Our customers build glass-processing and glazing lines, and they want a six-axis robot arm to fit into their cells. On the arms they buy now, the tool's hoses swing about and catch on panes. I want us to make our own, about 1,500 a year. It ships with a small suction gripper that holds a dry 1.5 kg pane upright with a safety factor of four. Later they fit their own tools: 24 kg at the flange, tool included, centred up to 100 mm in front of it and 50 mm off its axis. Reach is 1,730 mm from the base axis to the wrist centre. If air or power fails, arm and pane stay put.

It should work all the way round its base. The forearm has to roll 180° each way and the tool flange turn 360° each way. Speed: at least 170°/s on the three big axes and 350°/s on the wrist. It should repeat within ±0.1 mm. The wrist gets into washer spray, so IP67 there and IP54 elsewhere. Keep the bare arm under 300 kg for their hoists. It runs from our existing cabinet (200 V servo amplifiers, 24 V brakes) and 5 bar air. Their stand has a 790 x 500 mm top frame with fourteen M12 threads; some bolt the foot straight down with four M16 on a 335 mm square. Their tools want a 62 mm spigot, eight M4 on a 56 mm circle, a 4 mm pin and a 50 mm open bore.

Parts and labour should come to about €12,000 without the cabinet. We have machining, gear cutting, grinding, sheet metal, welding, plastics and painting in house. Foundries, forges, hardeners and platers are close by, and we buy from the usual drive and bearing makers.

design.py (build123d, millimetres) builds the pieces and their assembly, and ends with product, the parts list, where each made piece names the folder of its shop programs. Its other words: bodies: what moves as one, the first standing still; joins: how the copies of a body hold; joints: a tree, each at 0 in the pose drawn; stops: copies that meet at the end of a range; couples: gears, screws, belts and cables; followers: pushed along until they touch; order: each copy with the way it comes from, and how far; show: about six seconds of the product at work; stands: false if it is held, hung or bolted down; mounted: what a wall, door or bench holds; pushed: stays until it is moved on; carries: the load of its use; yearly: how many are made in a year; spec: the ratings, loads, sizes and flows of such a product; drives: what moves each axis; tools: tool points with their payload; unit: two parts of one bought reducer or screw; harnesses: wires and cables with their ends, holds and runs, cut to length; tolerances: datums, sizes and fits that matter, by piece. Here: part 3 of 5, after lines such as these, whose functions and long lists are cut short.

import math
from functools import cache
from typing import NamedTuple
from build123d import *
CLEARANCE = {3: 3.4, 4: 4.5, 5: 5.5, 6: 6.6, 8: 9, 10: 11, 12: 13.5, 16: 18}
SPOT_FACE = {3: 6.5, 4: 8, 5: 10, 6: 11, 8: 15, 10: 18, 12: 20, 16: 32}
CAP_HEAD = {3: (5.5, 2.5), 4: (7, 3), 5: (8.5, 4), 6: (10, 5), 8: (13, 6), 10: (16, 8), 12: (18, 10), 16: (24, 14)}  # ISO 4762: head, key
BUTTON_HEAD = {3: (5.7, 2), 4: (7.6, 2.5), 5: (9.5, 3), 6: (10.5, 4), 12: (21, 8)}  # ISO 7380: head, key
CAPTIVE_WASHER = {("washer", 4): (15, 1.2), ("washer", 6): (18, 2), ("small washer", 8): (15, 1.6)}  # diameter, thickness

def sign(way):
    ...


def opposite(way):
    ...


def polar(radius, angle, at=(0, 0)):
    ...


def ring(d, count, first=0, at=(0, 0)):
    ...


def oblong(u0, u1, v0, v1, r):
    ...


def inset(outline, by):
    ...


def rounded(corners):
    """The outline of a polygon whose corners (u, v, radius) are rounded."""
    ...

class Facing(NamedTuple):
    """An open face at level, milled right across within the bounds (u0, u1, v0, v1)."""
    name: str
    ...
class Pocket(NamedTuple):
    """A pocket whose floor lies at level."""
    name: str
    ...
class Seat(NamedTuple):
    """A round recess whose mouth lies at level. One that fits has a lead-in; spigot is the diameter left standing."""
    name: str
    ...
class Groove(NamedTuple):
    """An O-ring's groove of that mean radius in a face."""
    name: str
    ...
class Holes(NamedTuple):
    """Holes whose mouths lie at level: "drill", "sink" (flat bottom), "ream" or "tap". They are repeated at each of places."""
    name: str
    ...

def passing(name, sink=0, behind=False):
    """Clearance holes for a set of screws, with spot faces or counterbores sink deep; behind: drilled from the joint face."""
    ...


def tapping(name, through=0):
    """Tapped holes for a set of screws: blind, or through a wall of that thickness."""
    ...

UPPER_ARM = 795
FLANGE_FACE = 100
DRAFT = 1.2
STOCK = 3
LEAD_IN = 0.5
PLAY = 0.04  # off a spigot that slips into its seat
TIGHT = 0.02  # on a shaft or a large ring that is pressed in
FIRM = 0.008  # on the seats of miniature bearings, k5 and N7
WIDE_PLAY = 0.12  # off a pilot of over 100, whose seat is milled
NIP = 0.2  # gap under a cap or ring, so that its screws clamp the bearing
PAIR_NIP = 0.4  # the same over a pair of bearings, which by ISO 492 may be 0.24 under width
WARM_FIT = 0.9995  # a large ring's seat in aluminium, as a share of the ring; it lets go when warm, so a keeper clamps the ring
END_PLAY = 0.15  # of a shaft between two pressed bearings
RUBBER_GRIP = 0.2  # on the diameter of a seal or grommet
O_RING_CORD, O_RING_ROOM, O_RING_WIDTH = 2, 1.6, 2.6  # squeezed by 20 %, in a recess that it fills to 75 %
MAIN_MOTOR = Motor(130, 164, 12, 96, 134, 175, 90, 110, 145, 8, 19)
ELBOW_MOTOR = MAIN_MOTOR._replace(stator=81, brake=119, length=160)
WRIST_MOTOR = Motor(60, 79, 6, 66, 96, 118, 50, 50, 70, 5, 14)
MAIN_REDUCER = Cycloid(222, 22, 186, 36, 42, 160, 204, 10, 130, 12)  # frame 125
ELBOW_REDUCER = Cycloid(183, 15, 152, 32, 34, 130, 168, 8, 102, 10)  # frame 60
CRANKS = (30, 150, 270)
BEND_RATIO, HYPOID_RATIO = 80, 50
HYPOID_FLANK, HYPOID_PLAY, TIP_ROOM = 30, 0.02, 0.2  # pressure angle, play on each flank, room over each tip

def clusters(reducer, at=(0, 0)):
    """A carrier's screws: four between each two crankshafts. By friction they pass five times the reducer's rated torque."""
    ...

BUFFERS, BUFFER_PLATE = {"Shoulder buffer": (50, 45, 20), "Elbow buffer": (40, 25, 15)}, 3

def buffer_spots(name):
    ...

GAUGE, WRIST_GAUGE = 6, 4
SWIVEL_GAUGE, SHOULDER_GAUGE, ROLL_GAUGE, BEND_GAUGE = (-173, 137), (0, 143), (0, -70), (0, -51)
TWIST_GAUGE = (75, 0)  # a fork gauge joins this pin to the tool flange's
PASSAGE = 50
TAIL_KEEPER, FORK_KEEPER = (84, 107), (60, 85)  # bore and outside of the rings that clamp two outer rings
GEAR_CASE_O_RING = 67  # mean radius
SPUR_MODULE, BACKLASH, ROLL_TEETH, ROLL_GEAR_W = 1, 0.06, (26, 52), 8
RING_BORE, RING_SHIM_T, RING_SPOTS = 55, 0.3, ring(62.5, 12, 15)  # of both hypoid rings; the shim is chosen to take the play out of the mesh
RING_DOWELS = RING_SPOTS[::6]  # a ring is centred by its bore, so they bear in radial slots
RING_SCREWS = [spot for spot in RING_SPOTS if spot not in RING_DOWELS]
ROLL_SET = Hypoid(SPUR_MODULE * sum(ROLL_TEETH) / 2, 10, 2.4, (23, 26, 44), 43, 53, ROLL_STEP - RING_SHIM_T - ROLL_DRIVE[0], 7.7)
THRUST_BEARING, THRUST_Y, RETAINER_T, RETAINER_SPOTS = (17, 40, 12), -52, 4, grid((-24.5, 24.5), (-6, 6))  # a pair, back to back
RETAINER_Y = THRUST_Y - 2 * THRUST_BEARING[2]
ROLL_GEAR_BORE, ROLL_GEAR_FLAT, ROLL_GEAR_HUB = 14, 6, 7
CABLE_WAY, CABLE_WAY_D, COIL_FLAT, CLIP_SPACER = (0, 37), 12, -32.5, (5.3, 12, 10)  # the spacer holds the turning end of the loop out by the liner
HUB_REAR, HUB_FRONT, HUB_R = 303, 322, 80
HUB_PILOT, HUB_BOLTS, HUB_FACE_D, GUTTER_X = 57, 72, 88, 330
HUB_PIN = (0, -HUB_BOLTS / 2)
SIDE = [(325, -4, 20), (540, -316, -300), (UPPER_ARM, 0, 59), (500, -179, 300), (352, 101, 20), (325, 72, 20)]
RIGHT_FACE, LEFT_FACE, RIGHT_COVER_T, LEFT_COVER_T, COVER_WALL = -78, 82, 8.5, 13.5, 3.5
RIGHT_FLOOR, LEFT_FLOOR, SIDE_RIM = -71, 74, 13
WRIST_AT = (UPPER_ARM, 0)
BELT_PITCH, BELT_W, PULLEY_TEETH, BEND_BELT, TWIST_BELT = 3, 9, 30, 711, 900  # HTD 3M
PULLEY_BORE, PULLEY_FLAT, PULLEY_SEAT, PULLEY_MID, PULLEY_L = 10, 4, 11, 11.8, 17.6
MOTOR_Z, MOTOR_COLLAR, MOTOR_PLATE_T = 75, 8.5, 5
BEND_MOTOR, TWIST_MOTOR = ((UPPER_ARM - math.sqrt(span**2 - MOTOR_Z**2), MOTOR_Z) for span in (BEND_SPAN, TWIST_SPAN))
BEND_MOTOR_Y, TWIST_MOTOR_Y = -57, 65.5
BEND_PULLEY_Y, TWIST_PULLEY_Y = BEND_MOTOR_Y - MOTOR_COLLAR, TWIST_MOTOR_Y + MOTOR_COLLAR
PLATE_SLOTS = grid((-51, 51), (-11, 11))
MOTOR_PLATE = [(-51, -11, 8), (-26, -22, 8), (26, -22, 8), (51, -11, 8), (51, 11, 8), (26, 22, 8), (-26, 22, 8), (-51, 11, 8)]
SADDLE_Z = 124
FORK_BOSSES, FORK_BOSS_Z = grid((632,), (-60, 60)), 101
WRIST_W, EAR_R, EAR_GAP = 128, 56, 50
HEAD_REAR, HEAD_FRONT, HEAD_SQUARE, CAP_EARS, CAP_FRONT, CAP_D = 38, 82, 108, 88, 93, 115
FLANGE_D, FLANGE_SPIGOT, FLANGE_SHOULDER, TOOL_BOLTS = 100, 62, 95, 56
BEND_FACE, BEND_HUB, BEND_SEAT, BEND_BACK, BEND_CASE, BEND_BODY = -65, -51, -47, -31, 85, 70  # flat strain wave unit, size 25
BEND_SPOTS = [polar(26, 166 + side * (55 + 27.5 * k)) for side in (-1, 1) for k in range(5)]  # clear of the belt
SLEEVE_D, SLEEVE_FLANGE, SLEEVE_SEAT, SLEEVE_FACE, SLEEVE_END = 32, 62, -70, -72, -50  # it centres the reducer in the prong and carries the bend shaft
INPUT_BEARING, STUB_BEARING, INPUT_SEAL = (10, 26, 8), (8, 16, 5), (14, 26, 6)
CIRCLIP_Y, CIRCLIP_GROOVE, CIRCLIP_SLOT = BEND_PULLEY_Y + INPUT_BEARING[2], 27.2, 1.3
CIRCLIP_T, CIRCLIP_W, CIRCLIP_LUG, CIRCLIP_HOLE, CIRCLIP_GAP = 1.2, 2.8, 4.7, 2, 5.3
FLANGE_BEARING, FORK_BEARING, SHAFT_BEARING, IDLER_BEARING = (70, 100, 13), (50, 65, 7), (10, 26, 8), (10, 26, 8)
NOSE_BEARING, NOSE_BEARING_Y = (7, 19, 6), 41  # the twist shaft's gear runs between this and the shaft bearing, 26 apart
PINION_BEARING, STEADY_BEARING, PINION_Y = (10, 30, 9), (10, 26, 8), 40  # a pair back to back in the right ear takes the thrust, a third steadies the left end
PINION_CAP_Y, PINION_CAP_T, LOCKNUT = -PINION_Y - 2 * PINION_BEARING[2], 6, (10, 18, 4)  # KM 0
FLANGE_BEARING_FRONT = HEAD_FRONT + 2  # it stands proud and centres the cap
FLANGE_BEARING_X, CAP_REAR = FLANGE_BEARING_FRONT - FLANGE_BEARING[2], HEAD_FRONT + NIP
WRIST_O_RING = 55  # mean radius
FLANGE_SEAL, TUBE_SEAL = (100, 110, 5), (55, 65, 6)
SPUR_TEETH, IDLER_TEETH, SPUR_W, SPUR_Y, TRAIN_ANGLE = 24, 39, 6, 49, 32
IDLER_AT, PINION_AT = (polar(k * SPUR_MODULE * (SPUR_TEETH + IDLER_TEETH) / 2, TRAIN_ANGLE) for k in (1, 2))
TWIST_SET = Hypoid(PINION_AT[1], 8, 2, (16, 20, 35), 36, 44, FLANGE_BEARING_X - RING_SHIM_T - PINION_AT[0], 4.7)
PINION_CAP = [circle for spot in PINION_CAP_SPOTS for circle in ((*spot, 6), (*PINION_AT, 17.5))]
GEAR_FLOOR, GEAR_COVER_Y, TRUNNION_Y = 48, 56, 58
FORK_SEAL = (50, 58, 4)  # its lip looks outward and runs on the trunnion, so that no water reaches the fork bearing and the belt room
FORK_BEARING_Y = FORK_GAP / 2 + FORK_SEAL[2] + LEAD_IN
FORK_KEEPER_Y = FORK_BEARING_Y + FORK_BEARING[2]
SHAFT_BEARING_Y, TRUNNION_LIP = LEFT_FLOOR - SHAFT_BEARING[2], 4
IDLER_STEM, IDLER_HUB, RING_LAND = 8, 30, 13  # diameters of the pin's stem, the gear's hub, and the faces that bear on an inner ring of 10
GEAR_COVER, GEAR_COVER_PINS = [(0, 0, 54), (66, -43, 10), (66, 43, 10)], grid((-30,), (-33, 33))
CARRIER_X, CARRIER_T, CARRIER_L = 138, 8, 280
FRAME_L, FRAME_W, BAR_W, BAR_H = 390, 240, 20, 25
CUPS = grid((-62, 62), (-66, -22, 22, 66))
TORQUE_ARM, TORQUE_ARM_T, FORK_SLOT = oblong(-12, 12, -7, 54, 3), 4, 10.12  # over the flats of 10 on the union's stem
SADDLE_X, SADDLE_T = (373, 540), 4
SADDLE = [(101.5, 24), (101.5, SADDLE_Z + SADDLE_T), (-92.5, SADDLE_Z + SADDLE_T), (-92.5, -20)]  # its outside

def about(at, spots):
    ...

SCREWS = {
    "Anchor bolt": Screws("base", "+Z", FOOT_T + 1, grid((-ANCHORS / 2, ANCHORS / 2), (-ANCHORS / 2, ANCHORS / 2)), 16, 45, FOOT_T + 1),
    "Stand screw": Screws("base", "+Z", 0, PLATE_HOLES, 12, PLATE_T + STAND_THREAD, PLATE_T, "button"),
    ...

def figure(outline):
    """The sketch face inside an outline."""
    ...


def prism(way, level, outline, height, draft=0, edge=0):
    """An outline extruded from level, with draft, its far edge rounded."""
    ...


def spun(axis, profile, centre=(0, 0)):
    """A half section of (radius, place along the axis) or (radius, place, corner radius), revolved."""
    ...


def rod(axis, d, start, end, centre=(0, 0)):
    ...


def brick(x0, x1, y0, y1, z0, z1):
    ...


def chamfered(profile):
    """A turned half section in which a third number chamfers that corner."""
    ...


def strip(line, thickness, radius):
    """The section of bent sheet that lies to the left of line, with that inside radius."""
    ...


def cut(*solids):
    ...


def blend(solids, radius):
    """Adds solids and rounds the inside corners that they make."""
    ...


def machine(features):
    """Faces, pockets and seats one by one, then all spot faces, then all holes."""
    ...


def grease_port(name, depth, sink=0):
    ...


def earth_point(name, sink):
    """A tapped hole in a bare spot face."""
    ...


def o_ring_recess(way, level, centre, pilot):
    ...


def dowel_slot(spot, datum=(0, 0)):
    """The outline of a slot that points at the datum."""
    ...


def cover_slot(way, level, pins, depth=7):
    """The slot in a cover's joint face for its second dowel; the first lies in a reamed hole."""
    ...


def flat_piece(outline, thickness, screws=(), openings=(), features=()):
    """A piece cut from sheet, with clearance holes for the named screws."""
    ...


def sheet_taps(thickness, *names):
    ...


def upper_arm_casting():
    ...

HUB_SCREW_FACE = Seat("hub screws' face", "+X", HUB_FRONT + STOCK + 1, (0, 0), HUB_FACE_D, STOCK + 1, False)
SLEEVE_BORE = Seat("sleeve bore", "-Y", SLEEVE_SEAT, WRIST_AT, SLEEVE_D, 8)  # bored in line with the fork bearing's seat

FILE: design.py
UPPER_ARM_CUTS = [
    Facing("right joint face", "-Y", RIGHT_FACE, (298, 858, -62, 124)), Facing("left joint face", "+Y", LEFT_FACE, (298, 858, -62, 124)),
    Facing("hub face", "-X", HUB_REAR, (-82, 82, -82, 82)), Facing("saddle pads", "+Z", SADDLE_Z, (370, 505, -62, 62), 2),
    Seat("passage", "-X", HUB_REAR, (0, 0), PASSAGE, HUB_FRONT - HUB_REAR + 3, False), Seat("shaft pilot", "-X", HUB_REAR, (0, 0), HUB_PILOT, 3.5),
    HUB_SCREW_FACE, Seat("sleeve face", "-Y", RIGHT_FLOOR - 2, WRIST_AT, 68, SLEEVE_SEAT - RIGHT_FLOOR + 2, False), SLEEVE_BORE,
    Seat("fork keeper face", "+Y", FORK_KEEPER_Y + 2, WRIST_AT, FORK_KEEPER[1] + 2, 2 + NIP, False),
    Seat("fork bearing seat", "+Y", FORK_KEEPER_Y - NIP, WRIST_AT, round(FORK_BEARING[1] * WARM_FIT, 3), FORK_BEARING[2] - NIP),
    Seat("fork seal seat", "+Y", FORK_BEARING_Y, WRIST_AT, FORK_SEAL[1], FORK_SEAL[2] + 2),
    Facing("fork bosses", "+Z", FORK_BOSS_Z, (620, 670, -70, 70), 2), Holes("Hose holder screw", "+Z", FORK_BOSS_Z, FORK_BOSSES, 6, 10, "tap"),
    Pocket("bend motor ledge", "-Y", BEND_MOTOR_Y, about(BEND_MOTOR, [(u + math.copysign(2, u), v, r + 0.5) for u, v, r in MOTOR_PLATE]), 2),
    Pocket("twist motor ledge", "+Y", TWIST_MOTOR_Y, about(TWIST_MOTOR, [(u + math.copysign(2, u), v, r + 0.5) for u, v, r in MOTOR_PLATE]), 2),
    Pocket("reducer boss", "+X", UPPER_ARM - 35, oblong(BEND_FACE, BEND_FACE + 22, -48, 48, 10.5), 70),
    Holes("Cable way", "-X", HUB_REAR, [CABLE_WAY], CABLE_WAY_D, GUTTER_X - HUB_REAR + 1), Holes("Hub dowel", "-X", HUB_REAR, [HUB_PIN], 4, 7, "ream"),
    Holes("Gauge pin", "-X", HUB_REAR, [ROLL_GAUGE], WRIST_GAUGE, HUB_FRONT - HUB_REAR + 1, "ream"),
    Holes("Gauge pin", "-Y", RIGHT_FACE, about(WRIST_AT, [BEND_GAUGE]), WRIST_GAUGE, 14, "ream"),
    *passing("Bend output screw"), *passing("Hub screw", behind=True), *earth_point("Bay earth screw", 2),
    tapping("Bend plate screw", 13), tapping("Twist plate screw", 13), tapping("Keel clip screw", 14), tapping("Fork keeper screw", 12),
    *[tapping(name) for name in ("Right cover screw", "Left cover screw", "Saddle screw", "Fork clip screw")]]


def make_upper_arm():
    with BuildPart() as arm:
        add(upper_arm_casting())
        machine(UPPER_ARM_CUTS)
    return arm.part


def prong_cover_casting(way, face, thick):
    floor = face + sign(way) * (thick - COVER_WALL)
    with BuildPart() as cover:
        add(prism(way, floor, inset(SIDE, 1), COVER_WALL, 2, 1.5))
        add(prism(opposite(way), floor, inset(SIDE, 1), thick - COVER_WALL + 2, DRAFT))
        cut(prism(way, face - 3 * sign(way), inset(SIDE, SIDE_RIM), thick - COVER_WALL + 3, 3, 2))
    return cover.part


def prong_cover_cuts(inward, face, thick, motor, name):
    rooms = [Seat("pulley room", inward, face - sign(inward) * (thick - COVER_WALL), spot, 38, 0.8, False) for spot in (motor, WRIST_AT)]
    return [Facing("joint face", inward, face, (302, 858, -62, 124), 2), *rooms, *passing(name, thick - SCREWS[name].grip)]


RIGHT_COVER_CUTS = prong_cover_cuts("+Y", RIGHT_FACE, RIGHT_COVER_T, BEND_MOTOR, "Right cover screw")
LEFT_COVER_CUTS = prong_cover_cuts("-Y", LEFT_FACE, LEFT_COVER_T, TWIST_MOTOR, "Left cover screw")


def make_right_cover():
    with BuildPart() as cover:
        add(prong_cover_casting("-Y", RIGHT_FACE, RIGHT_COVER_T))
        machine(RIGHT_COVER_CUTS)
    return cover.part


def make_left_cover():
    with BuildPart() as cover:
        add(prong_cover_casting("+Y", LEFT_FACE, LEFT_COVER_T))
        machine(LEFT_COVER_CUTS)
    return cover.part


MOTOR_PLATE_CUTS = [Holes("Motor screw", "+Z", MOTOR_PLATE_T, ring(WRIST_MOTOR.bolts, 4, 45), WRIST_MOTOR.screw, MOTOR_PLATE_T + 2, "tap")]


def make_motor_plate():
    slots = [[(u - 1.5, v, CLEARANCE[4] / 2), (u + 1.5, v, CLEARANCE[4] / 2)] for u, v in PLATE_SLOTS]  # they set the belt's tension
    return flat_piece(MOTOR_PLATE, MOTOR_PLATE_T, openings=[[(0, 0, WRIST_MOTOR.pilot / 2 + 0.15)], *slots], features=MOTOR_PLATE_CUTS)


# ---------------------------------------------------------------- wrist
@cache
def wrist_body_casting():
    half = HEAD_SQUARE / 2
    head = rounded([(side * y, side * z, r) for side in (1, -1) for y, z, r in ((half, half - 1.2, 8), (0, half, 200), (-half, half - 1.2, 8))])
    ear = [(0, 0, EAR_R + 1), (63, -43, 12), (63, 43, 12)]
    with BuildPart() as body:
        add(prism("-X", HEAD_FRONT + STOCK, head, HEAD_FRONT + STOCK - HEAD_REAR, edge=3))
        blend(spun("X", [(0, 43), (52, 43), (WRIST_W / 2, 53, 6), (WRIST_W / 2, HEAD_FRONT + STOCK), (0, HEAD_FRONT + STOCK)]), 3)
        add(prism("-Y", -EAR_GAP / 2, ear, (WRIST_W - EAR_GAP) / 2 + 2, DRAFT))
        add(prism("+Y", EAR_GAP / 2, ear, GEAR_COVER_Y + STOCK - EAR_GAP / 2, DRAFT))
        cut(spun("X", [(0, 30), (24, 30), (24, 49), (40, 49), (42, 90), (0, 90)]))
        cut(prism("+Y", -70, [(0, 0, 33)], 36, 3, 3))
    return body.part


PINION_O_RING = o_ring_recess("-Y", PINION_CAP_Y + PAIR_NIP, PINION_AT, PINION_BEARING[1])._replace(depth=1.3)  # squeezed by 15 to 27 %, as the gap is wide or narrow
PINION_SEAT = Seat("pinion bearing seat", "-Y", PINION_O_RING.level + PINION_O_RING.depth, PINION_AT, PINION_BEARING[1],
                   2 * PINION_BEARING[2] - PAIR_NIP - PINION_O_RING.depth)
WRIST_BODY_CUTS = [
    Facing("head", "+X", HEAD_FRONT, (-66, 66, -66, 66)), Facing("right ear", "-Y", -WRIST_W / 2 + 0.5, (-60, 90, -60, 60)),
    Seat("flange bearing seat", "+X", HEAD_FRONT, (0, 0), FLANGE_BEARING[1], HEAD_FRONT - FLANGE_BEARING_X),
    Groove("flange cap O-ring", "+X", HEAD_FRONT, (0, 0), WRIST_O_RING, depth=O_RING_ROOM - NIP),
    Seat("ring gear room", "+X", FLANGE_BEARING_X, (0, 0), 2 * TWIST_SET.heel + 2, 25, False),
    Seat("tube seal seat", "+X", HEAD_REAR + 8, (0, 0), TUBE_SEAL[1], TUBE_SEAL[2]), Seat("passage", "+X", HEAD_REAR + 2, (0, 0), 57, 3, False),
    Seat("reducer flange", "-Y", -WRIST_W / 2, (0, 0), BEND_CASE + 1, WRIST_W / 2 + BEND_SEAT, False),
    Seat("reducer pilot", "-Y", BEND_SEAT, (0, 0), BEND_BODY, BEND_BACK - BEND_SEAT + 0.5),
    Pocket("gear cover face", "+Y", GEAR_COVER_Y, oblong(-70, 77, -68, 68, 11), 8),
    Pocket("spur gear room", "+Y", GEAR_FLOOR, [(0, 0, 15), (*IDLER_AT, 22), (*PINION_AT, 14.5), (*IDLER_AT, 22)], GEAR_COVER_Y - GEAR_FLOOR),
    Groove("idler hub", "+Y", GEAR_FLOOR, IDLER_AT, RING_LAND / 2 + 5, 10, 1.7),
    Seat("nose bearing seat", "+Y", GEAR_FLOOR, (0, 0), NOSE_BEARING[1], GEAR_FLOOR - NOSE_BEARING_Y + 0.5),
    Seat("steady bearing seat", "+Y", GEAR_FLOOR, PINION_AT, STEADY_BEARING[1], STEADY_BEARING[2] + END_PLAY),
    Holes("Pinion way", "+Y", PINION_Y, [PINION_AT], 20, 2, "sink"),
    Holes("Pinion way", "+Y", PINION_Y - 2, [PINION_AT], 2 * TWIST_SET.crest + 1, PINION_Y - 1 - TWIST_SET.thread[0], "sink"),
    Pocket("pinion cap face", "-Y", PINION_CAP_Y + PAIR_NIP, [*inset(PINION_CAP[:3], -1), (68, 52, 12)], WRIST_W / 2 + PINION_CAP_Y),
    PINION_O_RING, PINION_SEAT, Holes("Pinion way", "-Y", -PINION_Y, [PINION_AT], 22, 22, "sink"),
    Holes("Gauge pin", "-Y", -WRIST_W / 2 + 0.5, [BEND_GAUGE], WRIST_GAUGE, 8, "ream"), Holes("Gauge pin", "+Z", WRIST_W / 2, [TWIST_GAUGE], WRIST_GAUGE, 6, "ream"),
    *grease_port("Wrist grease plug", 18, 4), *grease_port("Wrist filler plug", 18, 4),
    Holes("Idler pin", "+Y", GEAR_FLOOR, [IDLER_AT], IDLER_STEM, 16, "ream"), Holes("Cover dowel", "+Y", GEAR_COVER_Y, GEAR_COVER_PINS, 4, 6, "ream"),
    *[tapping(name) for name in ("Bend case screw", "Gear cover screw", "Flange cap screw", "Torque arm screw", "Pinion cap screw")]]


def make_wrist_body():
    with BuildPart() as body:
        add(wrist_body_casting())
        machine(WRIST_BODY_CUTS)
    return body.part


GEAR_COVER_T = WRIST_W / 2 - GEAR_COVER_Y
GEAR_COVER_CUTS = [Seat("trunnion pilot", "-Y", GEAR_COVER_Y, (0, 0), 30, GEAR_COVER_T + 0.5),
                   Seat("idler room", "-Y", GEAR_COVER_Y, IDLER_AT, IDLER_BEARING[1] + 2, 1.8, False),  # its floor keeps the pin in
                   Holes("Cover dowel", "-Y", GEAR_COVER_Y, GEAR_COVER_PINS[:1], 4, GEAR_COVER_T + 1, "ream"), cover_slot("-Y", GEAR_COVER_Y, GEAR_COVER_PINS),
                   *passing("Gear cover screw", GEAR_COVER_T - 3.5), tapping("Trunnion screw", GEAR_COVER_T + 1)]


def make_gear_cover():
    with BuildPart() as cover:
        add(prism("+Y", GEAR_COVER_Y, GEAR_COVER, GEAR_COVER_T))
        machine(GEAR_COVER_CUTS)
    return cover.part


PINION_CAP_CUTS = [Seat("nut room", "+Y", PINION_CAP_Y, PINION_AT, LOCKNUT[1] + 4, LOCKNUT[2] + 0.5, False), *passing("Pinion cap screw", PINION_CAP_T - 3.5)]


def make_pinion_cap():
    with BuildPart() as cap:
        add(prism("-Y", PINION_CAP_Y, PINION_CAP, PINION_CAP_T))
        machine(PINION_CAP_CUTS)
    return cap.part


FLANGE_CAP = [circle for a in (0, 90, 180, 270)
              for circle in ((0, 0, WRIST_W / 2 - 1), (*polar(74.5, a + 30.5), -11), (*polar(65, a + 45), 8), (*polar(74.5, a + 59.5), -11))]
FLANGE_CAP_CUTS = [Seat("screw ears", "+X", CAP_FRONT, (0, 0), 160, CAP_FRONT - CAP_EARS, spigot=CAP_D),
                   Seat("bearing pilot", "-X", CAP_REAR, (0, 0), FLANGE_BEARING[1], FLANGE_BEARING_FRONT - CAP_REAR),
                   Seat("flange way", "+X", CAP_FRONT, (0, 0), 90, CAP_FRONT - FLANGE_BEARING_FRONT + 0.5, False),
                   Seat("seal seat", "+X", CAP_FRONT, (0, 0), FLANGE_SEAL[1], FLANGE_SEAL[2]), *passing("Flange cap screw")]


def make_flange_cap():
    with BuildPart() as cap:
        add(prism("+X", CAP_REAR, FLANGE_CAP, CAP_FRONT - CAP_REAR))
        machine(FLANGE_CAP_CUTS)
    return cap.part


TOOL_FLANGE = chamfered([(PASSAGE / 2, HEAD_REAR + 1, 0.5), (TUBE_SEAL[0] / 2 - PLAY / 2, HEAD_REAR + 1, 0.8),
                         (TUBE_SEAL[0] / 2 - PLAY / 2, FLANGE_BEARING_X + NIP), (35, FLANGE_BEARING_X + NIP, 0.5),
                         (35, FLANGE_BEARING_FRONT), (40, FLANGE_BEARING_FRONT), (40, 88.5), (FLANGE_D / 2, 88.5, 0.5), (FLANGE_D / 2, FLANGE_SHOULDER, 0.5),
                         (FLANGE_SPIGOT / 2 - PLAY / 2, FLANGE_SHOULDER),
                         (FLANGE_SPIGOT / 2 - PLAY / 2, FLANGE_FACE, 0.3), (PASSAGE / 2, FLANGE_FACE, 0.3)])
TOOL_PIN = (0, TOOL_BOLTS / 2)
TOOL_FLANGE_CUTS = [tapping("Tool screw")._replace(depth=8), Holes("Tool pin", "+X", FLANGE_FACE, [TOOL_PIN], 4, 6, "ream"), tapping("Ring gear screw"),
                    Holes("Ring dowel", "-X", FLANGE_BEARING_X + NIP, RING_DOWELS, 4, 6, "ream")]


def make_tool_flange():
    with BuildPart() as flange:
        add(spun("X", TOOL_FLANGE))
        machine(TOOL_FLANGE_CUTS)
    return flange.part


# ---------------------------------------------------------------- wrist shafts and spur gears
TRUNNION_R, TRUNNION_SEAT = (FORK_BEARING[0] - PLAY / 2) / 2, (SHAFT_BEARING[1] - FIRM) / 2  # g6: it floats in the fork bearing
TRUNNION = chamfered([(TRUNNION_SEAT, TRUNNION_Y, 0.3), (15 - PLAY / 2, TRUNNION_Y, 0.5), (15 - PLAY / 2, WRIST_W / 2), (TRUNNION_R, WRIST_W / 2, 0.5),
                      (TRUNNION_R, LEFT_FLOOR + TRUNNION_LIP, 0.3), (11, LEFT_FLOOR + TRUNNION_LIP, 0.3), (11, LEFT_FLOOR), (TRUNNION_SEAT, LEFT_FLOOR)])
TRUNNION_CUTS = passing("Trunnion screw", 4.5 + TRUNNION_LIP)


def make_trunnion():
    with BuildPart() as trunnion:
        add(spun("Y", TRUNNION))
        machine(TRUNNION_CUTS)
    return trunnion.part

def flank(module, teeth, backlash, top=1.3):
    """Points (radius, half angle of the tooth gap) up a 20 degree involute, from the root to above the tip."""
    pitch, pressure = module * teeth / 2, math.radians(20)
    base, root = pitch * math.cos(pressure), pitch - 1.25 * module
    involute = lambda r: math.tan(math.acos(min(base / r, 1))) - math.acos(min(base / r, 1))
    low = max(base, root + 0.2 * module)
    radii = [root] + [low + (pitch + top * module - low) * k / 2 for k in range(3)]
    return [(r, (math.pi * module / 2 + backlash) / (2 * pitch) + involute(r) - involute(pitch)) for r in radii]


def tooth_gap(module, teeth, backlash):
    """The sketch of one tooth gap, on the x axis of its gear."""
    upper = [polar(r, math.degrees(a)) for r, a in flank(module, teeth, backlash)]
    lower = [(x, -y) for x, y in upper]
    with BuildSketch() as gap:
        with BuildLine():
            Polyline(upper[1], upper[0], lower[0], lower[1])
            ThreePointArc(*lower[1:])
            Line(lower[-1], upper[-1])
            ThreePointArc(*upper[1:])
        make_face()
    return gap.face()


def spur_gaps(teeth, start, width, module=SPUR_MODULE):
    """The gaps of a gear about z that has a tooth on x."""
    gap = Solid.extrude(Pos(0, 0, start) * tooth_gap(module, teeth, BACKLASH), (0, 0, width))
    return [Rot(0, 0, (k + 0.5) * 360 / teeth) * gap for k in range(teeth)]


SPUR_R, IDLER_R = (SPUR_MODULE * (teeth / 2 + 1) for teeth in (SPUR_TEETH, IDLER_TEETH))
JOURNAL_START, JOURNAL_END, NOSE_END = SHAFT_BEARING_Y - SPUR_Y, TWIST_PULLEY_Y - SPUR_Y - NIP, NOSE_BEARING_Y - SPUR_Y
TWIST_END, NOSE_R, COLLAR_R = TWIST_PULLEY_Y - SPUR_Y + PULLEY_SEAT - 0.5, (NOSE_BEARING[0] + FIRM) / 2, INPUT_SEAL[0] / 2
# The collar is the seal's track, and the pulley clamps the shaft bearing's inner ring against it.
TWIST_SHAFT = chamfered([(0, NOSE_END), (NOSE_R, NOSE_END, 0.4), (NOSE_R, NOSE_END + NOSE_BEARING[2]), (4.75, NOSE_END + NOSE_BEARING[2]), (4.75, 0, 0.8),
                         (SPUR_R, 0), (SPUR_R, SPUR_W), (COLLAR_R, SPUR_W, 1), (COLLAR_R, JOURNAL_START, 0.6), (SHAFT_BEARING[0] / 2, JOURNAL_START),
                         (SHAFT_BEARING[0] / 2, TWIST_END, 0.4), (0, TWIST_END)])
TWIST_SHAFT_CUTS = [Pocket("flat", "+X", PULLEY_FLAT, oblong(-10, 10, JOURNAL_END, TWIST_END + 6, 4.5), 1),
                    Holes("Pulley screw", "+Z", TWIST_END, [(0, 0)], 4, 9, "tap")]


def make_twist_shaft():
    with BuildPart() as shaft:
        add(spun("Z", TWIST_SHAFT))
        cut(*spur_gaps(SPUR_TEETH, 0, SPUR_W))
        machine(TWIST_SHAFT_CUTS)
    return shaft.part


IDLER_BORE = IDLER_BEARING[1] - 1.5 * FIRM
IDLER_GEAR = chamfered([(11, -2, 0.3), (IDLER_HUB / 2, -2, 0.3), (IDLER_HUB / 2, 0, 0.5), (IDLER_R, 0), (IDLER_R, SPUR_W), (IDLER_BORE / 2, SPUR_W, 0.3),
                        (IDLER_BORE / 2, GEAR_FLOOR - SPUR_Y), (11, GEAR_FLOOR - SPUR_Y)])
PINION_GEAR_BORE = 9
PINION_END = PINION_GEAR_BORE + TIGHT
PINION_GEAR = chamfered([(PINION_GEAR_BORE / 2, -1, 0.3), (7, -1), (7, 0), (SPUR_R, 0), (SPUR_R, SPUR_W), (PINION_GEAR_BORE / 2, SPUR_W, 0.3)])
STEM_R, IDLER_PIN_R, PIN_HEAD = (IDLER_STEM + TIGHT) / 2, (IDLER_BEARING[0] - FIRM) / 2, IDLER_BEARING[2]  # g5: only the ring that turns is pressed
IDLER_PIN = chamfered([(0, -15), (STEM_R, -15, 0.5), (STEM_R, 0), (IDLER_PIN_R, 0, 0.2), (IDLER_PIN_R, PIN_HEAD), (RING_LAND / 2, PIN_HEAD),
                       (RING_LAND / 2, PIN_HEAD + 1.5, 0.3), (0, PIN_HEAD + 1.5)])


def make_idler_gear():
    with BuildPart() as gear:
        add(spun("Z", IDLER_GEAR))
        cut(*spur_gaps(IDLER_TEETH, 0, SPUR_W))
    return gear.part


def make_pinion_gear():
    with BuildPart() as gear:
        add(spun("Z", PINION_GEAR))
        cut(*spur_gaps(SPUR_TEETH, 0, SPUR_W))
    return gear.part


def make_idler_pin():
    with BuildPart() as pin:
        add(spun("Z", IDLER_PIN))
    return pin.part


MOTOR_GEAR_R, ROLL_GEAR_R = (SPUR_MODULE * (teeth / 2 + 1) for teeth in ROLL_TEETH)
MOTOR_GEAR = [(PULLEY_FLAT, 0), (MOTOR_GEAR_R, 0), (MOTOR_GEAR_R, PULLEY_SEAT), (PULLEY_FLAT, PULLEY_SEAT)]
ROLL_GEAR = chamfered([(ROLL_GEAR_FLAT, -ROLL_GEAR_HUB), (13.5, -ROLL_GEAR_HUB, 0.5), (13.5, 0, 0.8), (ROLL_GEAR_R, 0), (ROLL_GEAR_R, ROLL_GEAR_W),
                       (9.5, ROLL_GEAR_W, 0.5), (9.5, 0), (ROLL_GEAR_FLAT, 0)])


def make_motor_gear():
    with BuildPart() as gear:
        add(spun("Z", MOTOR_GEAR))
        # a gap lies on x, where the roll gear has a tooth
        cut(flatted(0, PULLEY_SEAT), *[Rot(0, 0, 180 / ROLL_TEETH[0]) * gap for gap in spur_gaps(ROLL_TEETH[0], 0, PULLEY_SEAT)])
    return gear.part


def make_roll_gear():
    """Its end screw clamps it and the inner rings of both thrust bearings against the pinion's collar."""
    with BuildPart() as gear:
        add(spun("Z", ROLL_GEAR))
        cut(flatted(-ROLL_GEAR_HUB, 0, 0, ROLL_GEAR_BORE, ROLL_GEAR_FLAT), *spur_gaps(ROLL_TEETH[1], 0, ROLL_GEAR_W))
    return gear.part


SLEEVE_R, SLEEVE_BORE_R = (SLEEVE_D - PLAY / 2) / 2, (INPUT_BEARING[1] - FIRM) / 2
BEND_SLEEVE = chamfered([(17, SLEEVE_FACE), (SLEEVE_FLANGE / 2, SLEEVE_FACE, 0.3), (SLEEVE_FLANGE / 2, SLEEVE_SEAT), (SLEEVE_R, SLEEVE_SEAT), (SLEEVE_R, SLEEVE_END, 1),
                         (SLEEVE_BORE_R, SLEEVE_END, 0.5), (SLEEVE_BORE_R, BEND_PULLEY_Y), (10.5, BEND_PULLEY_Y), (10.5, SLEEVE_FACE + 1), (17, SLEEVE_FACE + 1)])
BEND_SLEEVE_CUTS = [Holes("Bend output screw", "-Y", SLEEVE_FACE, BEND_SPOTS, CLEARANCE[5], 2.5)]


def make_bend_sleeve():
    with BuildPart() as sleeve:
        add(spun("Y", BEND_SLEEVE))
        cut(rod("Y", CIRCLIP_GROOVE, CIRCLIP_Y, CIRCLIP_Y + CIRCLIP_SLOT))
        machine(BEND_SLEEVE_CUTS)
    return sleeve.part


COLLAR_END, BEND_END = -16, -23  # from the pulley's seat; the collar is the seal's track
BEND_SHAFT = chamfered([(2.25, BEND_END), (5, BEND_END, 0.4), (5, COLLAR_END), (INPUT_SEAL[0] / 2, COLLAR_END), (INPUT_SEAL[0] / 2, -INPUT_BEARING[2], 0.4),
                        (5, -INPUT_BEARING[2]), (5, PULLEY_SEAT - 0.5, 0.4), (2.25, PULLEY_SEAT - 0.5)])
BEND_SHAFT_CUTS = [Pocket("flat", "+X", PULLEY_FLAT, oblong(-10, 10, *ends, 4.5), 1) for ends in ((BEND_END - 6, COLLAR_END), (0, PULLEY_SEAT + 6))]


def make_bend_shaft():
    with BuildPart() as shaft:
        add(spun("Z", BEND_SHAFT))
        machine(BEND_SHAFT_CUTS)
    return shaft.part


# ---------------------------------------------------------------- gripper
ADAPTER = chamfered([(FLANGE_SPIGOT / 2, FLANGE_FACE - 4, 0.5), (44, FLANGE_FACE - 4, 1), (44, CARRIER_X, 0.5), (33, CARRIER_X, 0.5), (33, FLANGE_FACE + 6),
                     (20, FLANGE_FACE + 6),
                     (20, FLANGE_FACE), (FLANGE_SPIGOT / 2, FLANGE_FACE)])
UNION_PORT_X = CARRIER_X - 12
ADAPTER_CUTS = [*passing("Tool screw", behind=True), Holes("Tool pin", "-X", FLANGE_FACE, [TOOL_PIN], 4, 7, "ream"), tapping("Adapter screw"),
                Pocket("hose ways", "+X", UNION_PORT_X - 7, [(0, -46, 7), (0, 46, 7)], CARRIER_X - UNION_PORT_X + 7)]


def make_adapter():
    with BuildPart() as adapter:
        add(spun("X", ADAPTER))
        machine(ADAPTER_CUTS)
    return adapter.part


CUP_CARRIER_CUTS = [*sheet_taps(CARRIER_T, "Manifold screw"), Holes("Cup", "+Z", CARRIER_T, CUPS, 5, CARRIER_T + 2, "tap"),
                    Holes("Rotary union", "+Z", CARRIER_T, [(0, 0)], 10, CARRIER_T + 3, "tap"),
                    *[passing(name)[0]._replace(way="+Z", level=CARRIER_T) for name in ("Adapter screw", "Carrier screw")]]


def make_cup_carrier():
    windows = [oblong(y - 10, y + 10, -105, 105, 9) for y in (-88, 88)]
    return flat_piece(oblong(-FRAME_W / 2, FRAME_W / 2, -CARRIER_L / 2, CARRIER_L / 2, 6), CARRIER_T, (), windows, CUP_CARRIER_CUTS)


LONG_BAR_L = FRAME_L - 2 * BAR_W
LONG_BAR_CUTS = [tapping("Carrier screw")._replace(level=-BAR_H / 2, spots=[(0, z) for _, z in SCREWS["Carrier screw"].spots[:2]]),
                 *[tapping(name)._replace(spots=[(0, 0)]) for name in ("Front bar screw", "Rear bar screw")]]
END_BAR_CUTS = [holes._replace(level=holes.level - (FRAME_L - BAR_W) / 2, spots=[(0, y) for _, y in holes.spots]) for holes in passing("Front bar screw", 7)]


def make_long_bar():
    with BuildPart() as bar:
        Box(BAR_H, BAR_W, LONG_BAR_L)
        machine(LONG_BAR_CUTS)
    return bar.part


def make_end_bar():
    with BuildPart() as bar:
        Box(BAR_H, FRAME_W, BAR_W)
        machine(END_BAR_CUTS)
    return bar.part


TORQUE_ARM_CUTS = [Pocket("fork", "+Z", -0.5, oblong(-FORK_SLOT / 2, FORK_SLOT / 2, -15, 10, 3.5), TORQUE_ARM_T + 0.5)]


def make_torque_arm():
    """Its fork keeps the rotary union's stem from turning with the flange."""
    return flat_piece(TORQUE_ARM, TORQUE_ARM_T, ["Torque arm screw"], features=TORQUE_ARM_CUTS)


SADDLE_CUTS = [*passing("Saddle screw"), *[tapping(name, SADDLE_T) for name in ("Top unit screw", "Left unit screw", "Right unit screw")]]


def make_saddle():
    with BuildPart() as saddle:
        add(prism("+X", SADDLE_X[0], strip(SADDLE, SADDLE_T, SADDLE_T), SADDLE_X[1] - SADDLE_X[0]))
        machine(SADDLE_CUTS)
    return saddle.part


# ---------------------------------------------------------------- bought: servo motors; the flange face is z = 0, the shaft points to +z, the sockets lie on +x
def motor_bores(m):
    """Radii of the winding's room, the air gap and the shaft."""
    return 0.41 * m.side, 0.24 * m.side, m.shaft / 2


def motor_stator(m):
    half, cut_at, relief = m.side / 2, math.sqrt(m.corner**2 - m.side**2) / 2, m.bolts / math.sqrt(8) - 0.95 * m.screw
    room, _, shaft = motor_bores(m)
    quarter = lambda corners: rounded([(*polar(math.hypot(u, v), math.degrees(math.atan2(v, u)) + a), r) for a in (0, 90, 180, 270) for u, v, r in corners])
    with BuildPart() as stator:
        add(prism("-Z", 0, quarter([(half, cut_at, 2), (cut_at, half, 2)]), m.flange))
        add(prism("-Z", 0, quarter([(half, relief - 3, 2), (relief, relief, m.screw / 2), (relief - 3, half, 2)]), m.stator, edge=1))
        add(spun("Z", chamfered([(0, 0), ((m.pilot - PLAY) / 2, 0), ((m.pilot - PLAY) / 2, m.flange / 2, 0.8), (0, m.flange / 2)])))
        cut(rod("Z", 2 * room, -m.stator, -m.flange), rod("Z", 2 * shaft + 0.06, -m.stator, m.flange))
        cut(*[rod("Z", CLEARANCE[m.screw], -m.flange, 0, spot) for spot in ring(m.bolts, 4, 45)])
        if m is not WRIST_MOTOR:  # cooling grooves
            cut(*[Rot(0, 0, a) * brick(half - 3, half, y - 2, y + 2, -m.stator, -m.flange - 6) for a in (0, 90, 180, 270) for y in (-26, -13, 0, 13, 26)])
    return stator.part


def motor_winding(m):
    room, gap, _ = motor_bores(m)
    low, high, head = 1 - m.stator, -m.flange - 1, m.flange
    return spun("Z", [(gap + 1, low, 2), (room - 1, low, 2), (room - 1, low + head), (room, low + head), (room, high - head), (room - 1, high - head),
                      (room - 1, high, 2),
                      (gap + 1, high, 2), (gap + 1, high - head), (gap, high - head), (gap, low + head), (gap + 1, low + head)])


def motor_rotor(m):
    room, gap, shaft = motor_bores(m)
    with BuildPart() as rotor:
        add([rod("Z", 2 * gap - 1, m.flange - m.stator, -2 * m.flange), rod("Z", 1.6 * room, -m.stator - 9, -m.stator - 5), rod("Z", 0.6 * m.cap, -m.brake - 9, -m.brake - 7)])  # magnets, brake disc, code disc
        if m is WRIST_MOTOR:
            end = MOTOR_COLLAR + PULLEY_SEAT - 0.5
            add([rod("Z", m.shaft, -m.brake - 8, MOTOR_COLLAR), flatted(MOTOR_COLLAR, end, PLAY)])
            cut(rod("Z", 4, end - 10, end))
        else:
            add([rod("Z", m.shaft, -m.brake - 8, 20), brick(0, shaft + 2.5, -3, 3, 8, 19)])  # DIN 6885 key
            cut(rod("Z", 6, 6, 20))
    return rotor.part


def flatted(start, end, play=0, d=PULLEY_BORE, flat=PULLEY_FLAT):
    """The round with one flat that drives a pulley or a gear."""
    return rod("Z", d - play, start, end) - brick(flat, d, -d, d, start, end)


def motor_sockets(m):
    """The mouths of the power and the encoder socket, and the way in which they look."""
    if m is WRIST_MOTOR:
        return (m.side / 2 + 6.5, -9, -m.brake - 2), (m.side / 2 + 6.5, 9, -m.brake - 2), (0, 0, 1)
    return (m.side / 2 + 16, 22, -(m.stator + m.brake) / 2), (m.cap / 2 + 9, 16, -(m.brake + m.length) / 2), (0, 1, 0)


def motor_brake(m):
    room, _, shaft = motor_bores(m)
    x, y, z = motor_sockets(m)[0]
    r = 0.48 * m.side
    with BuildPart() as brake:
        add(prism("-Z", -m.stator, [(0, 0, r)], m.brake - m.stator, edge=r / 10))
        if m is not WRIST_MOTOR:
            cut(*[Rot(0, 0, a) * brick(r - 3, r + 1, -2, 2, -m.brake, -m.stator - 8) for a in range(36, 336, 12)])
            add([prism("+X", r - 8, oblong(-18, 18, z - 16, z + 16, 4), x + 22 - r, edge=3), rod("Y", 28 if m is MAIN_MOTOR else 22, 0, y, (x, z))])
            add([prism("-Z", 2 - m.brake, [(*spot, 4.25)], 6, edge=0.8) for spot in ring(m.cap + 13, 4, 45)])  # heads of the through bolts
        cut(rod("Z", 1.6 * room + 2, -m.stator - 9.3, -m.stator - 4.7), rod("Z", 2 * shaft + 0.06, -m.brake, 0))
    return brake.part


def motor_encoder(m):
    x, y, z = motor_sockets(m)[1]
    with BuildPart() as encoder:
        add(prism("-Z", -m.brake, [(0, 0, m.cap / 2)], m.length - m.brake, 3, m.cap / 14))
        if m is WRIST_MOTOR:
            add(brick(m.cap / 2 - 8, x + 6.5, -16, 16, z - 12, z))
        else:
            add([prism("+X", m.cap / 2 - 7, oblong(-12, 12, z - 12, z + 12, 3), 25, edge=2), rod("Y", 15, 0, y, (x, z))])
        cut(rod("Z", 0.6 * m.cap + 2, -m.brake - 12, -m.brake))
    return encoder.part


def make_main_motor_stator():
    return motor_stator(MAIN_MOTOR)


def make_main_motor_winding():
    return motor_winding(MAIN_MOTOR)


def make_main_motor_rotor():
    return motor_rotor(MAIN_MOTOR)


def make_main_motor_brake():
    return motor_brake(MAIN_MOTOR)


def make_main_motor_encoder():
    return motor_encoder(MAIN_MOTOR)


def make_elbow_motor_stator():
    return motor_stator(ELBOW_MOTOR)


def make_elbow_motor_winding():
    return motor_winding(ELBOW_MOTOR)


def make_elbow_motor_rotor():
    return motor_rotor(ELBOW_MOTOR)


def make_elbow_motor_brake():
    return motor_brake(ELBOW_MOTOR)


def make_elbow_motor_encoder():
    return motor_encoder(ELBOW_MOTOR)


def make_wrist_motor_stator():
    return motor_stator(WRIST_MOTOR)


def make_wrist_motor_winding():
    return motor_winding(WRIST_MOTOR)


def make_wrist_motor_rotor():
    return motor_rotor(WRIST_MOTOR)


def make_wrist_motor_brake():
    return motor_brake(WRIST_MOTOR)


def make_wrist_motor_encoder():
    return motor_encoder(WRIST_MOTOR)


# ---------------------------------------------------------------- bought: cycloidal reducers; the case's seat is z = 0, the output looks to +z
RING_PINS, INPUT_TEETH, INPUT_MODULE = 24, 14, 1.5
INPUT_R = INPUT_MODULE * (INPUT_TEETH / 2 + 1)


def cycloid_layout(c):
    """The crankshafts' radius, and the heights of the carrier's rear plate, of its front plate and of the two main bearings."""
    return (c.carrier / 2 - 7 + INPUT_R) / 2, 21 - c.back, c.front - 2 * c.out_screw, (8 - c.back, c.thick - 1)


def o_ring_radii(c):
    return (c.body + O_RING_CORD) / 2, c.out_bolts / 2 - c.out_screw


def cycloid_case(c):
    bore, pilot, recess = c.carrier / 2 + 0.3, (c.body - WIDE_PLAY) / 2, c.body / 2 + O_RING_WIDTH
    _, rear, front, bearings = cycloid_layout(c)
    tracks = [point for z in bearings[::-1] for point in ((bore, z + 4), (bore + 4, z), (bore, z - 4))]
    with BuildPart() as case:
        add(spun("Z", chamfered([(bore, -c.back), (pilot, -c.back, 1), (pilot, O_RING_ROOM), (recess, O_RING_ROOM), (recess, 0), (c.flange / 2, 0, 0.5),
                                 (c.flange / 2, c.thick, 0.5), (c.body / 2 - 1, c.thick), (c.body / 2 - 1, c.thick + 8, 1), (bore, c.thick + 8), *tracks])))
        cut(*[rod("Z", CLEARANCE[c.case_screw], 0, c.thick, spot) for spot in ring(c.case_bolts, 12, 15)])
        add([rod("Z", 5, rear + 1, front - 1, spot) for spot in ring(2 * bore, RING_PINS, 7.5)])
    return case.part


def cycloid_carrier(c):
    r, floor = (c.carrier - PLAY) / 2, c.front - O_RING_ROOM
    inner, outer = (o_ring_radii(c)[1] + side * O_RING_WIDTH / 2 for side in (-1, 1))
    crank, rear, front, bearings = cycloid_layout(c)
    balls = [point for z in bearings for point in ((r, z - 4.3), (r + 4.3, z), (r, z + 4.3))]
    with BuildPart() as carrier:
        add(spun("Z", chamfered([(0, 15 - c.back), (r - 6, 15 - c.back), (r - 6, -c.back), (r, -c.back), *balls, (r, c.front, 1),
                                 (outer, c.front), (outer, floor), (inner, floor), (inner, c.front), (0, c.front)])))
        cut(rod("Z", c.body, rear, front))
        add([rod("Z", 0.3 * r, rear, front, polar(0.66 * r, a + 60)) for a in CRANKS])
        cut(rod("Z", 16, -c.back, c.front), *[rod("Z", 0.2 * r, -c.back, front + 6, polar(crank, a)) for a in CRANKS])
        cut(*[rod("Z", c.out_screw, front + 2, c.front, spot) for spot in clusters(c)])
    return carrier.part


def cycloid_disc(c):
    """One of the two lobed discs, drawn on centre."""
    r = (c.carrier - PLAY) / 2
    crank, rear, front, _ = cycloid_layout(c)
    step = 360 / (RING_PINS - 1)
    lobes = rounded([(*polar(r - depth, (k + shift) * step), 5) for k in range(RING_PINS - 1) for shift, depth in ((0, 2.3), (0.5, 5.5))])
    holes = [[(0, 0, 9)], *[[(*polar(0.66 * r, a + 60), 0.15 * r + 2)] for a in CRANKS], *[[(*polar(crank, a), 0.2 * r)] for a in CRANKS]]
    return flat_piece(lobes, (front - rear) / 2 - 1, openings=holes)


def cycloid_crank(c):
    """A crankshaft with its spur gear, whose teeth are left off."""
    r = (c.carrier - PLAY) / 2
    crank, rear, front, _ = cycloid_layout(c)
    gear = crank - INPUT_R - 0.2
    return spun("Z", [(0, 3 - c.back), (gear, 3 - c.back), (gear, 13 - c.back), (0.1 * r, 13 - c.back), (0.1 * r, rear), (0.2 * r, rear), (0.2 * r, front),
                      (0.1 * r, front), (0.1 * r, front + 5), (0, front + 5)])


def make_main_reducer_case():
    return cycloid_case(MAIN_REDUCER)


def make_main_reducer_carrier():
    return cycloid_carrier(MAIN_REDUCER)


def make_main_reducer_disc():
    return cycloid_disc(MAIN_REDUCER)


def make_main_reducer_crank():
    return cycloid_crank(MAIN_REDUCER)


def make_elbow_reducer_case():
    return cycloid_case(ELBOW_REDUCER)


def make_elbow_reducer_carrier():
    return cycloid_carrier(ELBOW_REDUCER)


def make_elbow_reducer_disc():
    return cycloid_disc(ELBOW_REDUCER)


def make_elbow_reducer_crank():
    return cycloid_crank(ELBOW_REDUCER)


def make_input_gear():
    """It comes with the reducer and is keyed and screwed to the motor's shaft; z = 0 is the motor's flange."""
    with BuildPart() as gear:
        add(spun("Z", [(9.5, 7), (16, 7), (16, 23), (INPUT_R, 23), (INPUT_R, 38), (5.5, 38), (5.5, 29), (3.3, 29), (3.3, 20), (9.5, 20)]))
        cut(brick(0, 12.3, -3, 3, 7, 20), *spur_gaps(INPUT_TEETH, 24, 14, INPUT_MODULE))
    return gear.part


O_RINGS = {**dict(zip(("Main case O-ring", "Main carrier O-ring"), o_ring_radii(MAIN_REDUCER))),
           **dict(zip(("Elbow case O-ring", "Elbow carrier O-ring"), o_ring_radii(ELBOW_REDUCER))),
           "Motor O-ring": (MAIN_MOTOR.pilot + O_RING_CORD) / 2, "Roll motor O-ring": (WRIST_MOTOR.pilot + O_RING_CORD) / 2,
           "Gear case O-ring": GEAR_CASE_O_RING, "Wrist O-ring": WRIST_O_RING, "Pinion O-ring": (PINION_BEARING[1] + O_RING_CORD) / 2}


def make_o_ring(name):
    with BuildPart() as o_ring:
        Torus(O_RINGS[name], O_RING_CORD / 2)
    return o_ring.part


# ---------------------------------------------------------------- bought: wrist gearing
def make_bend_reducer_case():
    stub_seat = [(STUB_BEARING[1] / 2, y) for y in (BEND_BACK, BEND_BACK - STUB_BEARING[2])]
    with BuildPart() as case:
        add(spun("Y", [(33, BEND_SEAT - 13), (BEND_CASE / 2, BEND_SEAT - 13), (BEND_CASE / 2, BEND_SEAT), ((BEND_BODY - PLAY) / 2, BEND_SEAT),
                       ((BEND_BODY - PLAY) / 2, BEND_BACK),
                       *stub_seat, (12, BEND_BACK - STUB_BEARING[2]), (14, BEND_BACK - 3), (31, BEND_BACK - 3),
                       (31, -49), (33, -49), (33, -52), (36, -55), (33, -58)]))
        cut(*[rod("Y", CLEARANCE[3], BEND_FACE, BEND_SEAT, spot) for spot in SCREWS["Bend case screw"].spots])
    return case.part


def make_bend_reducer_flexspline():
    with BuildPart() as output:
        add(spun("Y", [(SLEEVE_D / 2, BEND_FACE), (32.2, BEND_FACE), (32.7, BEND_FACE + LEAD_IN), (32.7, -58.2), (35.9, -55), (32.7, -51.8), (32.7, -50), (30.7, -50), (30.7, -36), (29.9, -36),
                       (29.9, BEND_HUB), (SLEEVE_D / 2, BEND_HUB)]))
        cut(*[rod("Y", 5, BEND_FACE, BEND_FACE + 11, spot) for spot in BEND_SPOTS])
    return output.part


def make_bend_wave_generator():
    """z = 0 is the pulley's seat, as on the bend shaft."""
    stub, end = (STUB_BEARING[0] + FIRM) / 2, BEND_PULLEY_Y - BEND_BACK
    with BuildPart() as generator:
        add(spun("Z", [(2, end), (stub, end), (stub, end + STUB_BEARING[2]), (5.2, end + STUB_BEARING[2]), (5.2, -28.5), (29.7, -28.5), (29.7, -20.5), (9, -20.5),
                       (9, COLLAR_END), (2, COLLAR_END)]))
        cut(flatted(BEND_END - 0.5, COLLAR_END))
    return generator.part


def hypoid_ring(h):
    """Its axis is x, and x = 0 the pinion's. Each gap follows an involute, so that several turns of the thread bear at once."""
    mid, slope, tips = h.crest - h.depth / 2, math.tan(math.radians(HYPOID_FLANK)), h.crest - h.depth + TIP_ROOM
    lean = math.atan(h.lead / math.tau / mid)
    base, first = HYPOID_RATIO * h.lead * math.cos(lean) / math.tau, h.thread[1] * math.cos(lean) + h.offset * math.sin(lean)
    sections = []
    for k in range(5):
        unwound = math.sqrt((h.toe - 1.5 + k * (h.heel - h.toe + 3.5) / 4) ** 2 - base**2)
        angle = 90 + math.degrees(lean + (unwound - first) / base)
        corners = [(x, unwound + side * ((h.lead / 4 - (x - mid) * slope) * math.cos(lean) + HYPOID_PLAY))
                   for side in (1, -1) for x in (tips - 0.1, h.crest + TIP_ROOM)[::side]]
        sections.append(Wire.make_polygon([(x, *polar(along, angle - 90, polar(base, angle))) for x, along in corners]))
    gap = Solid.make_loft(sections)
    with BuildPart() as gear:
        add(spun("X", chamfered([(RING_BORE / 2, h.back - h.web), (h.toe, h.back - h.web), (h.toe, tips), (h.heel, tips), (h.heel, h.back - 4), (40, h.back),
                                 (RING_BORE / 2, h.back, 0.5)])))
        cut(*[rod("X", CLEARANCE[4], 0, h.back, spot) for spot in RING_SCREWS], *[prism("+X", 0, dowel_slot(spot), h.back) for spot in RING_DOWELS])
        cut(*[Rot(k * 360 / HYPOID_RATIO, 0, 0) * gap for k in range(HYPOID_RATIO)])
    return gear.part


def hypoid_thread(h):
    """The threaded length of a pinion about z; where it bears, its crest lies on x."""
    (start, bears, end), mid, slope = h.thread, h.crest - h.depth / 2, math.tan(math.radians(HYPOID_FLANK))
    section = Face(Wire.make_polygon([(r, 0, side * (h.lead / 4 + (r - mid) * slope)) for side in (1, -1) for r in (h.crest - h.depth, h.crest + 0.3)[::side]]))
    groove = Solid.sweep(section, Wire([Edge.make_helix(h.lead, h.lead, mid)]), is_frenet=True)
    with BuildPart() as thread:
        add(Rot(0, 0, 90) * rod("Z", 2 * h.crest, start, end))
        for k in range(math.floor((start - bears) / h.lead) - 1, math.ceil((end - bears) / h.lead)):
            cut(Pos(0, 0, bears + (k + 0.5) * h.lead) * groove)
    return thread.part


def make_hypoid_ring():
    return hypoid_ring(TWIST_SET)


def make_roll_ring():
    return hypoid_ring(ROLL_SET)


def make_hypoid_pinion():
    r, end, top = PINION_BEARING[0] / 2, PINION_CAP_Y - LOCKNUT[2], SPUR_Y + SPUR_W
    with BuildPart() as pinion:
        add(hypoid_thread(TWIST_SET))
        add(spun("Z", chamfered([(0, end), (r, end, 0.4), (r, -PINION_Y), (7, -PINION_Y), (7, 3 - PINION_Y), (5.5, 4 - PINION_Y), (5.5, PINION_Y - 4), (7, PINION_Y - 3),
                                 (7, PINION_Y), (r + FIRM / 2, PINION_Y), (r + FIRM / 2, GEAR_FLOOR), (PINION_END / 2, GEAR_FLOOR), (PINION_END / 2, top, 0.4), (0, top)])))
    return pinion.part


ROLL_PINION_END = ROLL_GEAR_HUB - 0.5 - RETAINER_Y


def make_roll_pinion():
    r, (start, _, end) = THRUST_BEARING[0] / 2, ROLL_SET.thread
    with BuildPart() as pinion:
        add(hypoid_thread(ROLL_SET))
        add(spun("Z", [(0, start - 1), (7, start - 1), (7, end + 1), (11, end + 4), (11, -THRUST_Y), (r, -THRUST_Y), (r, -RETAINER_Y - 0.5), (0, -RETAINER_Y - 0.5)]))
        add(flatted(-RETAINER_Y - 1, ROLL_PINION_END, PLAY / 2, ROLL_GEAR_BORE, ROLL_GEAR_FLAT))
        cut(rod("Z", 6, ROLL_PINION_END - 14, ROLL_PINION_END))
    return pinion.part


PULLEY_R = BELT_PITCH * PULLEY_TEETH / math.tau - 0.38


def make_pulley():
    low, high = (PULLEY_MID + side * (BELT_W + 1) / 2 for side in (-1, 1))
    with BuildPart() as pulley:
        add(spun("Z", [(0, 0), (7.5, 0), (7.5, 6), (16, 6), (16, low), (PULLEY_R, low), (PULLEY_R, high), (16, high), (16, PULLEY_L),
                       (8.5, PULLEY_L), (8.5, PULLEY_SEAT), (0, PULLEY_SEAT)]))
        cut(flatted(0, PULLEY_L), *[rod("Z", 2, low, high, spot) for spot in ring(2 * PULLEY_R - 0.5, PULLEY_TEETH, 6)])
    return pulley.part


def make_belt(span):
    """Teeth are drawn on the straight runs only."""
    r = PULLEY_R
    with BuildPart() as belt:
        with BuildSketch(Plane.XY.offset(PULLEY_MID - BELT_W / 2)):
            add(figure([(0, 0, r + 1.2), (span, 0, r + 1.2)]))
            teeth = [(x + dx, r - dy) for x in range(9, int(span) - 8, BELT_PITCH) for dx, dy in ((-1.1, 0), (0, 1.15), (1.1, 0))]
            with BuildLine():
                for side in (1, -1):
                    Polyline([(x, side * y) for x, y in [(0, r), *teeth, (span, r)]])
                ThreePointArc((0, r), (-r, 0), (0, -r))
                ThreePointArc((span, r), (span + r, 0), (span, -r))
            make_face(mode=Mode.SUBTRACT)
        extrude(amount=BELT_W, dir=(0, 0, 1))
    return belt.part


# ---------------------------------------------------------------- bought: bearings, seals and fasteners
def make_outer_ring(size):
    bore, outside, wide = size
    r, track = (bore + outside) / 4 + 0.15, wide / 4
    return spun("Z", chamfered([(r, 0), (outside / 2, 0, 0.3), (outside / 2, wide, 0.3), (r, wide), (r, wide / 2 + track), (r + track, wide / 2),
                                (r, wide / 2 - track)]))


def make_inner_ring(size):
    """The row of balls or rollers is drawn as one ridge."""
    bore, outside, wide = size
    r, track = (bore + outside) / 4 - 0.15, wide / 4 + 0.28
    return spun("Z", chamfered([(bore / 2, 0, 0.4), (r, 0), (r, wide / 2 - track), (r + track, wide / 2), (r, wide / 2 + track), (r, wide),
                                (bore / 2, wide, 0.4)]))


def make_seal(size):
    r, outer, wide = size[0] / 2 - RUBBER_GRIP, (size[1] + RUBBER_GRIP) / 2, size[2]
    return spun("Z", [(r + 1, 0), (outer, 0), (outer, wide), (outer - 1.3, wide), (outer - 1.3, 1.5), (r + 2, 1.5), (r + 2, wide - 0.5), (r + 1, wide - 0.5),
                      (r, 0.7 * wide), (r, 0.6 * wide)])


@cache
def make_screw(size, length, head):
    r, end = size / 2, 0.12 * size
    d, key = BUTTON_HEAD[size] if head == "button" else CAP_HEAD[size]
    washer, thick = CAPTIVE_WASHER.get((head, size), (0, 0))
    top = {"cap": [(d / 2, 0), (d / 2, 0.9 * size), (d / 2 - 0.1 * size, size)],
           "button": [(d / 2, 0), (d / 2, 0.1 * size), (0.4 * d, 0.42 * size, 0.7 * size), (0.22 * d, 0.55 * size)],
           "washer": [(washer / 2, 0), (washer / 2, thick), (d / 2, thick), (d / 2, thick + size)],
           "plug": [(r + 2, 0), (r + 2, 2.5), (r + 1.5, 3)]}[head.split()[-1]]
    with BuildPart() as screw:
        add(spun("Z", [(0, -length), (r - end, -length), (r, end - length), (r, 0), *top, (0, top[-1][1])]))
        with BuildSketch(Plane.XY.offset(top[-1][1])):
            RegularPolygon(size / 4 if head == "plug" else key / 2, 6, major_radius=False)
        extrude(amount=-(0.55 if head == "cap" else 0.35) * size, mode=Mode.SUBTRACT)
    return screw.part


def make_washer(size):
    bore, outside, thick = size
    return spun("Z", [(bore / 2, 0), (outside / 2, 0), (outside / 2, thick), (bore / 2, thick)])


def make_nut(bore, flats, thick):
    with BuildPart() as nut:
        with BuildSketch():
            RegularPolygon(flats / 2, 6, major_radius=False)
            Circle(bore / 2, mode=Mode.SUBTRACT)
        extrude(amount=thick)
    return nut.part


def make_dowel():
    return spun("Z", chamfered([(0, 0), (2, 0, 0.4), (2, 12, 0.4), (0, 12)]))


def make_locknut():
    bore, outside, thick = LOCKNUT
    with BuildPart() as nut:
        add(spun("Z", [(bore / 2, 0), (6.75, 0), (outside / 2, 1.3), (outside / 2, thick), (bore / 2, thick)]))
        cut(*[Rot(0, 0, a) * brick(outside / 2 - 2, outside, -1.5, 1.5, 0, thick) for a in (0, 90, 180, 270)])
    return nut.part


def make_circlip():
    """Sprung into its groove; it thins toward its lugs."""
    outer = CIRCLIP_GROOVE / 2
    reach, across = outer - CIRCLIP_LUG + CIRCLIP_HOLE, CIRCLIP_GAP / 2 + CIRCLIP_HOLE
    turn = math.degrees(math.asin(across / reach))
    with BuildPart() as circlip:
        with BuildSketch() as flat:
            Circle(outer + CIRCLIP_W)
            with Locations((0, -0.2 * CIRCLIP_W)):
                Circle(outer - 0.8 * CIRCLIP_W, mode=Mode.SUBTRACT)
            with Locations(Rot(0, 0, turn) * Pos(-CIRCLIP_GAP / 4, -outer)):
                Rectangle(2 * CIRCLIP_HOLE + CIRCLIP_GAP / 2, 2 * CIRCLIP_LUG)
            mirror(about=Plane.YZ)
            Circle(outer, mode=Mode.INTERSECT)
            Rectangle(CIRCLIP_GAP, 2 * outer, align=(Align.CENTER, Align.MAX), mode=Mode.SUBTRACT)
            fillet(flat.vertices(), 0.2 * CIRCLIP_W)
            with Locations(*[polar(reach, side * turn - 90) for side in (-1, 1)]):
                Circle(CIRCLIP_HOLE / 2, mode=Mode.SUBTRACT)
        extrude(amount=CIRCLIP_T, dir=(0, 0, 1))
    return circlip.part


def make_ring_shim():
    return flat_piece([(0, 0, 40)], RING_SHIM_T, openings=[[(0, 0, RING_BORE / 2 + 0.25)], *[[(*spot, CLEARANCE[4] / 2)] for spot in RING_SPOTS]])


def make_buffer(name):
    long, wide, thick = BUFFERS[name]
    with BuildPart() as buffer:
        add(prism("+Z", 0, oblong(-long / 2, long / 2, -wide / 2, wide / 2, 3), thick, edge=2))
        for spot in buffer_spots(name):
            cut(rod("Z", CLEARANCE[5], 0, BUFFER_PLATE, spot), rod("Z", SPOT_FACE[5], BUFFER_PLATE, thick, spot))
    return buffer.part
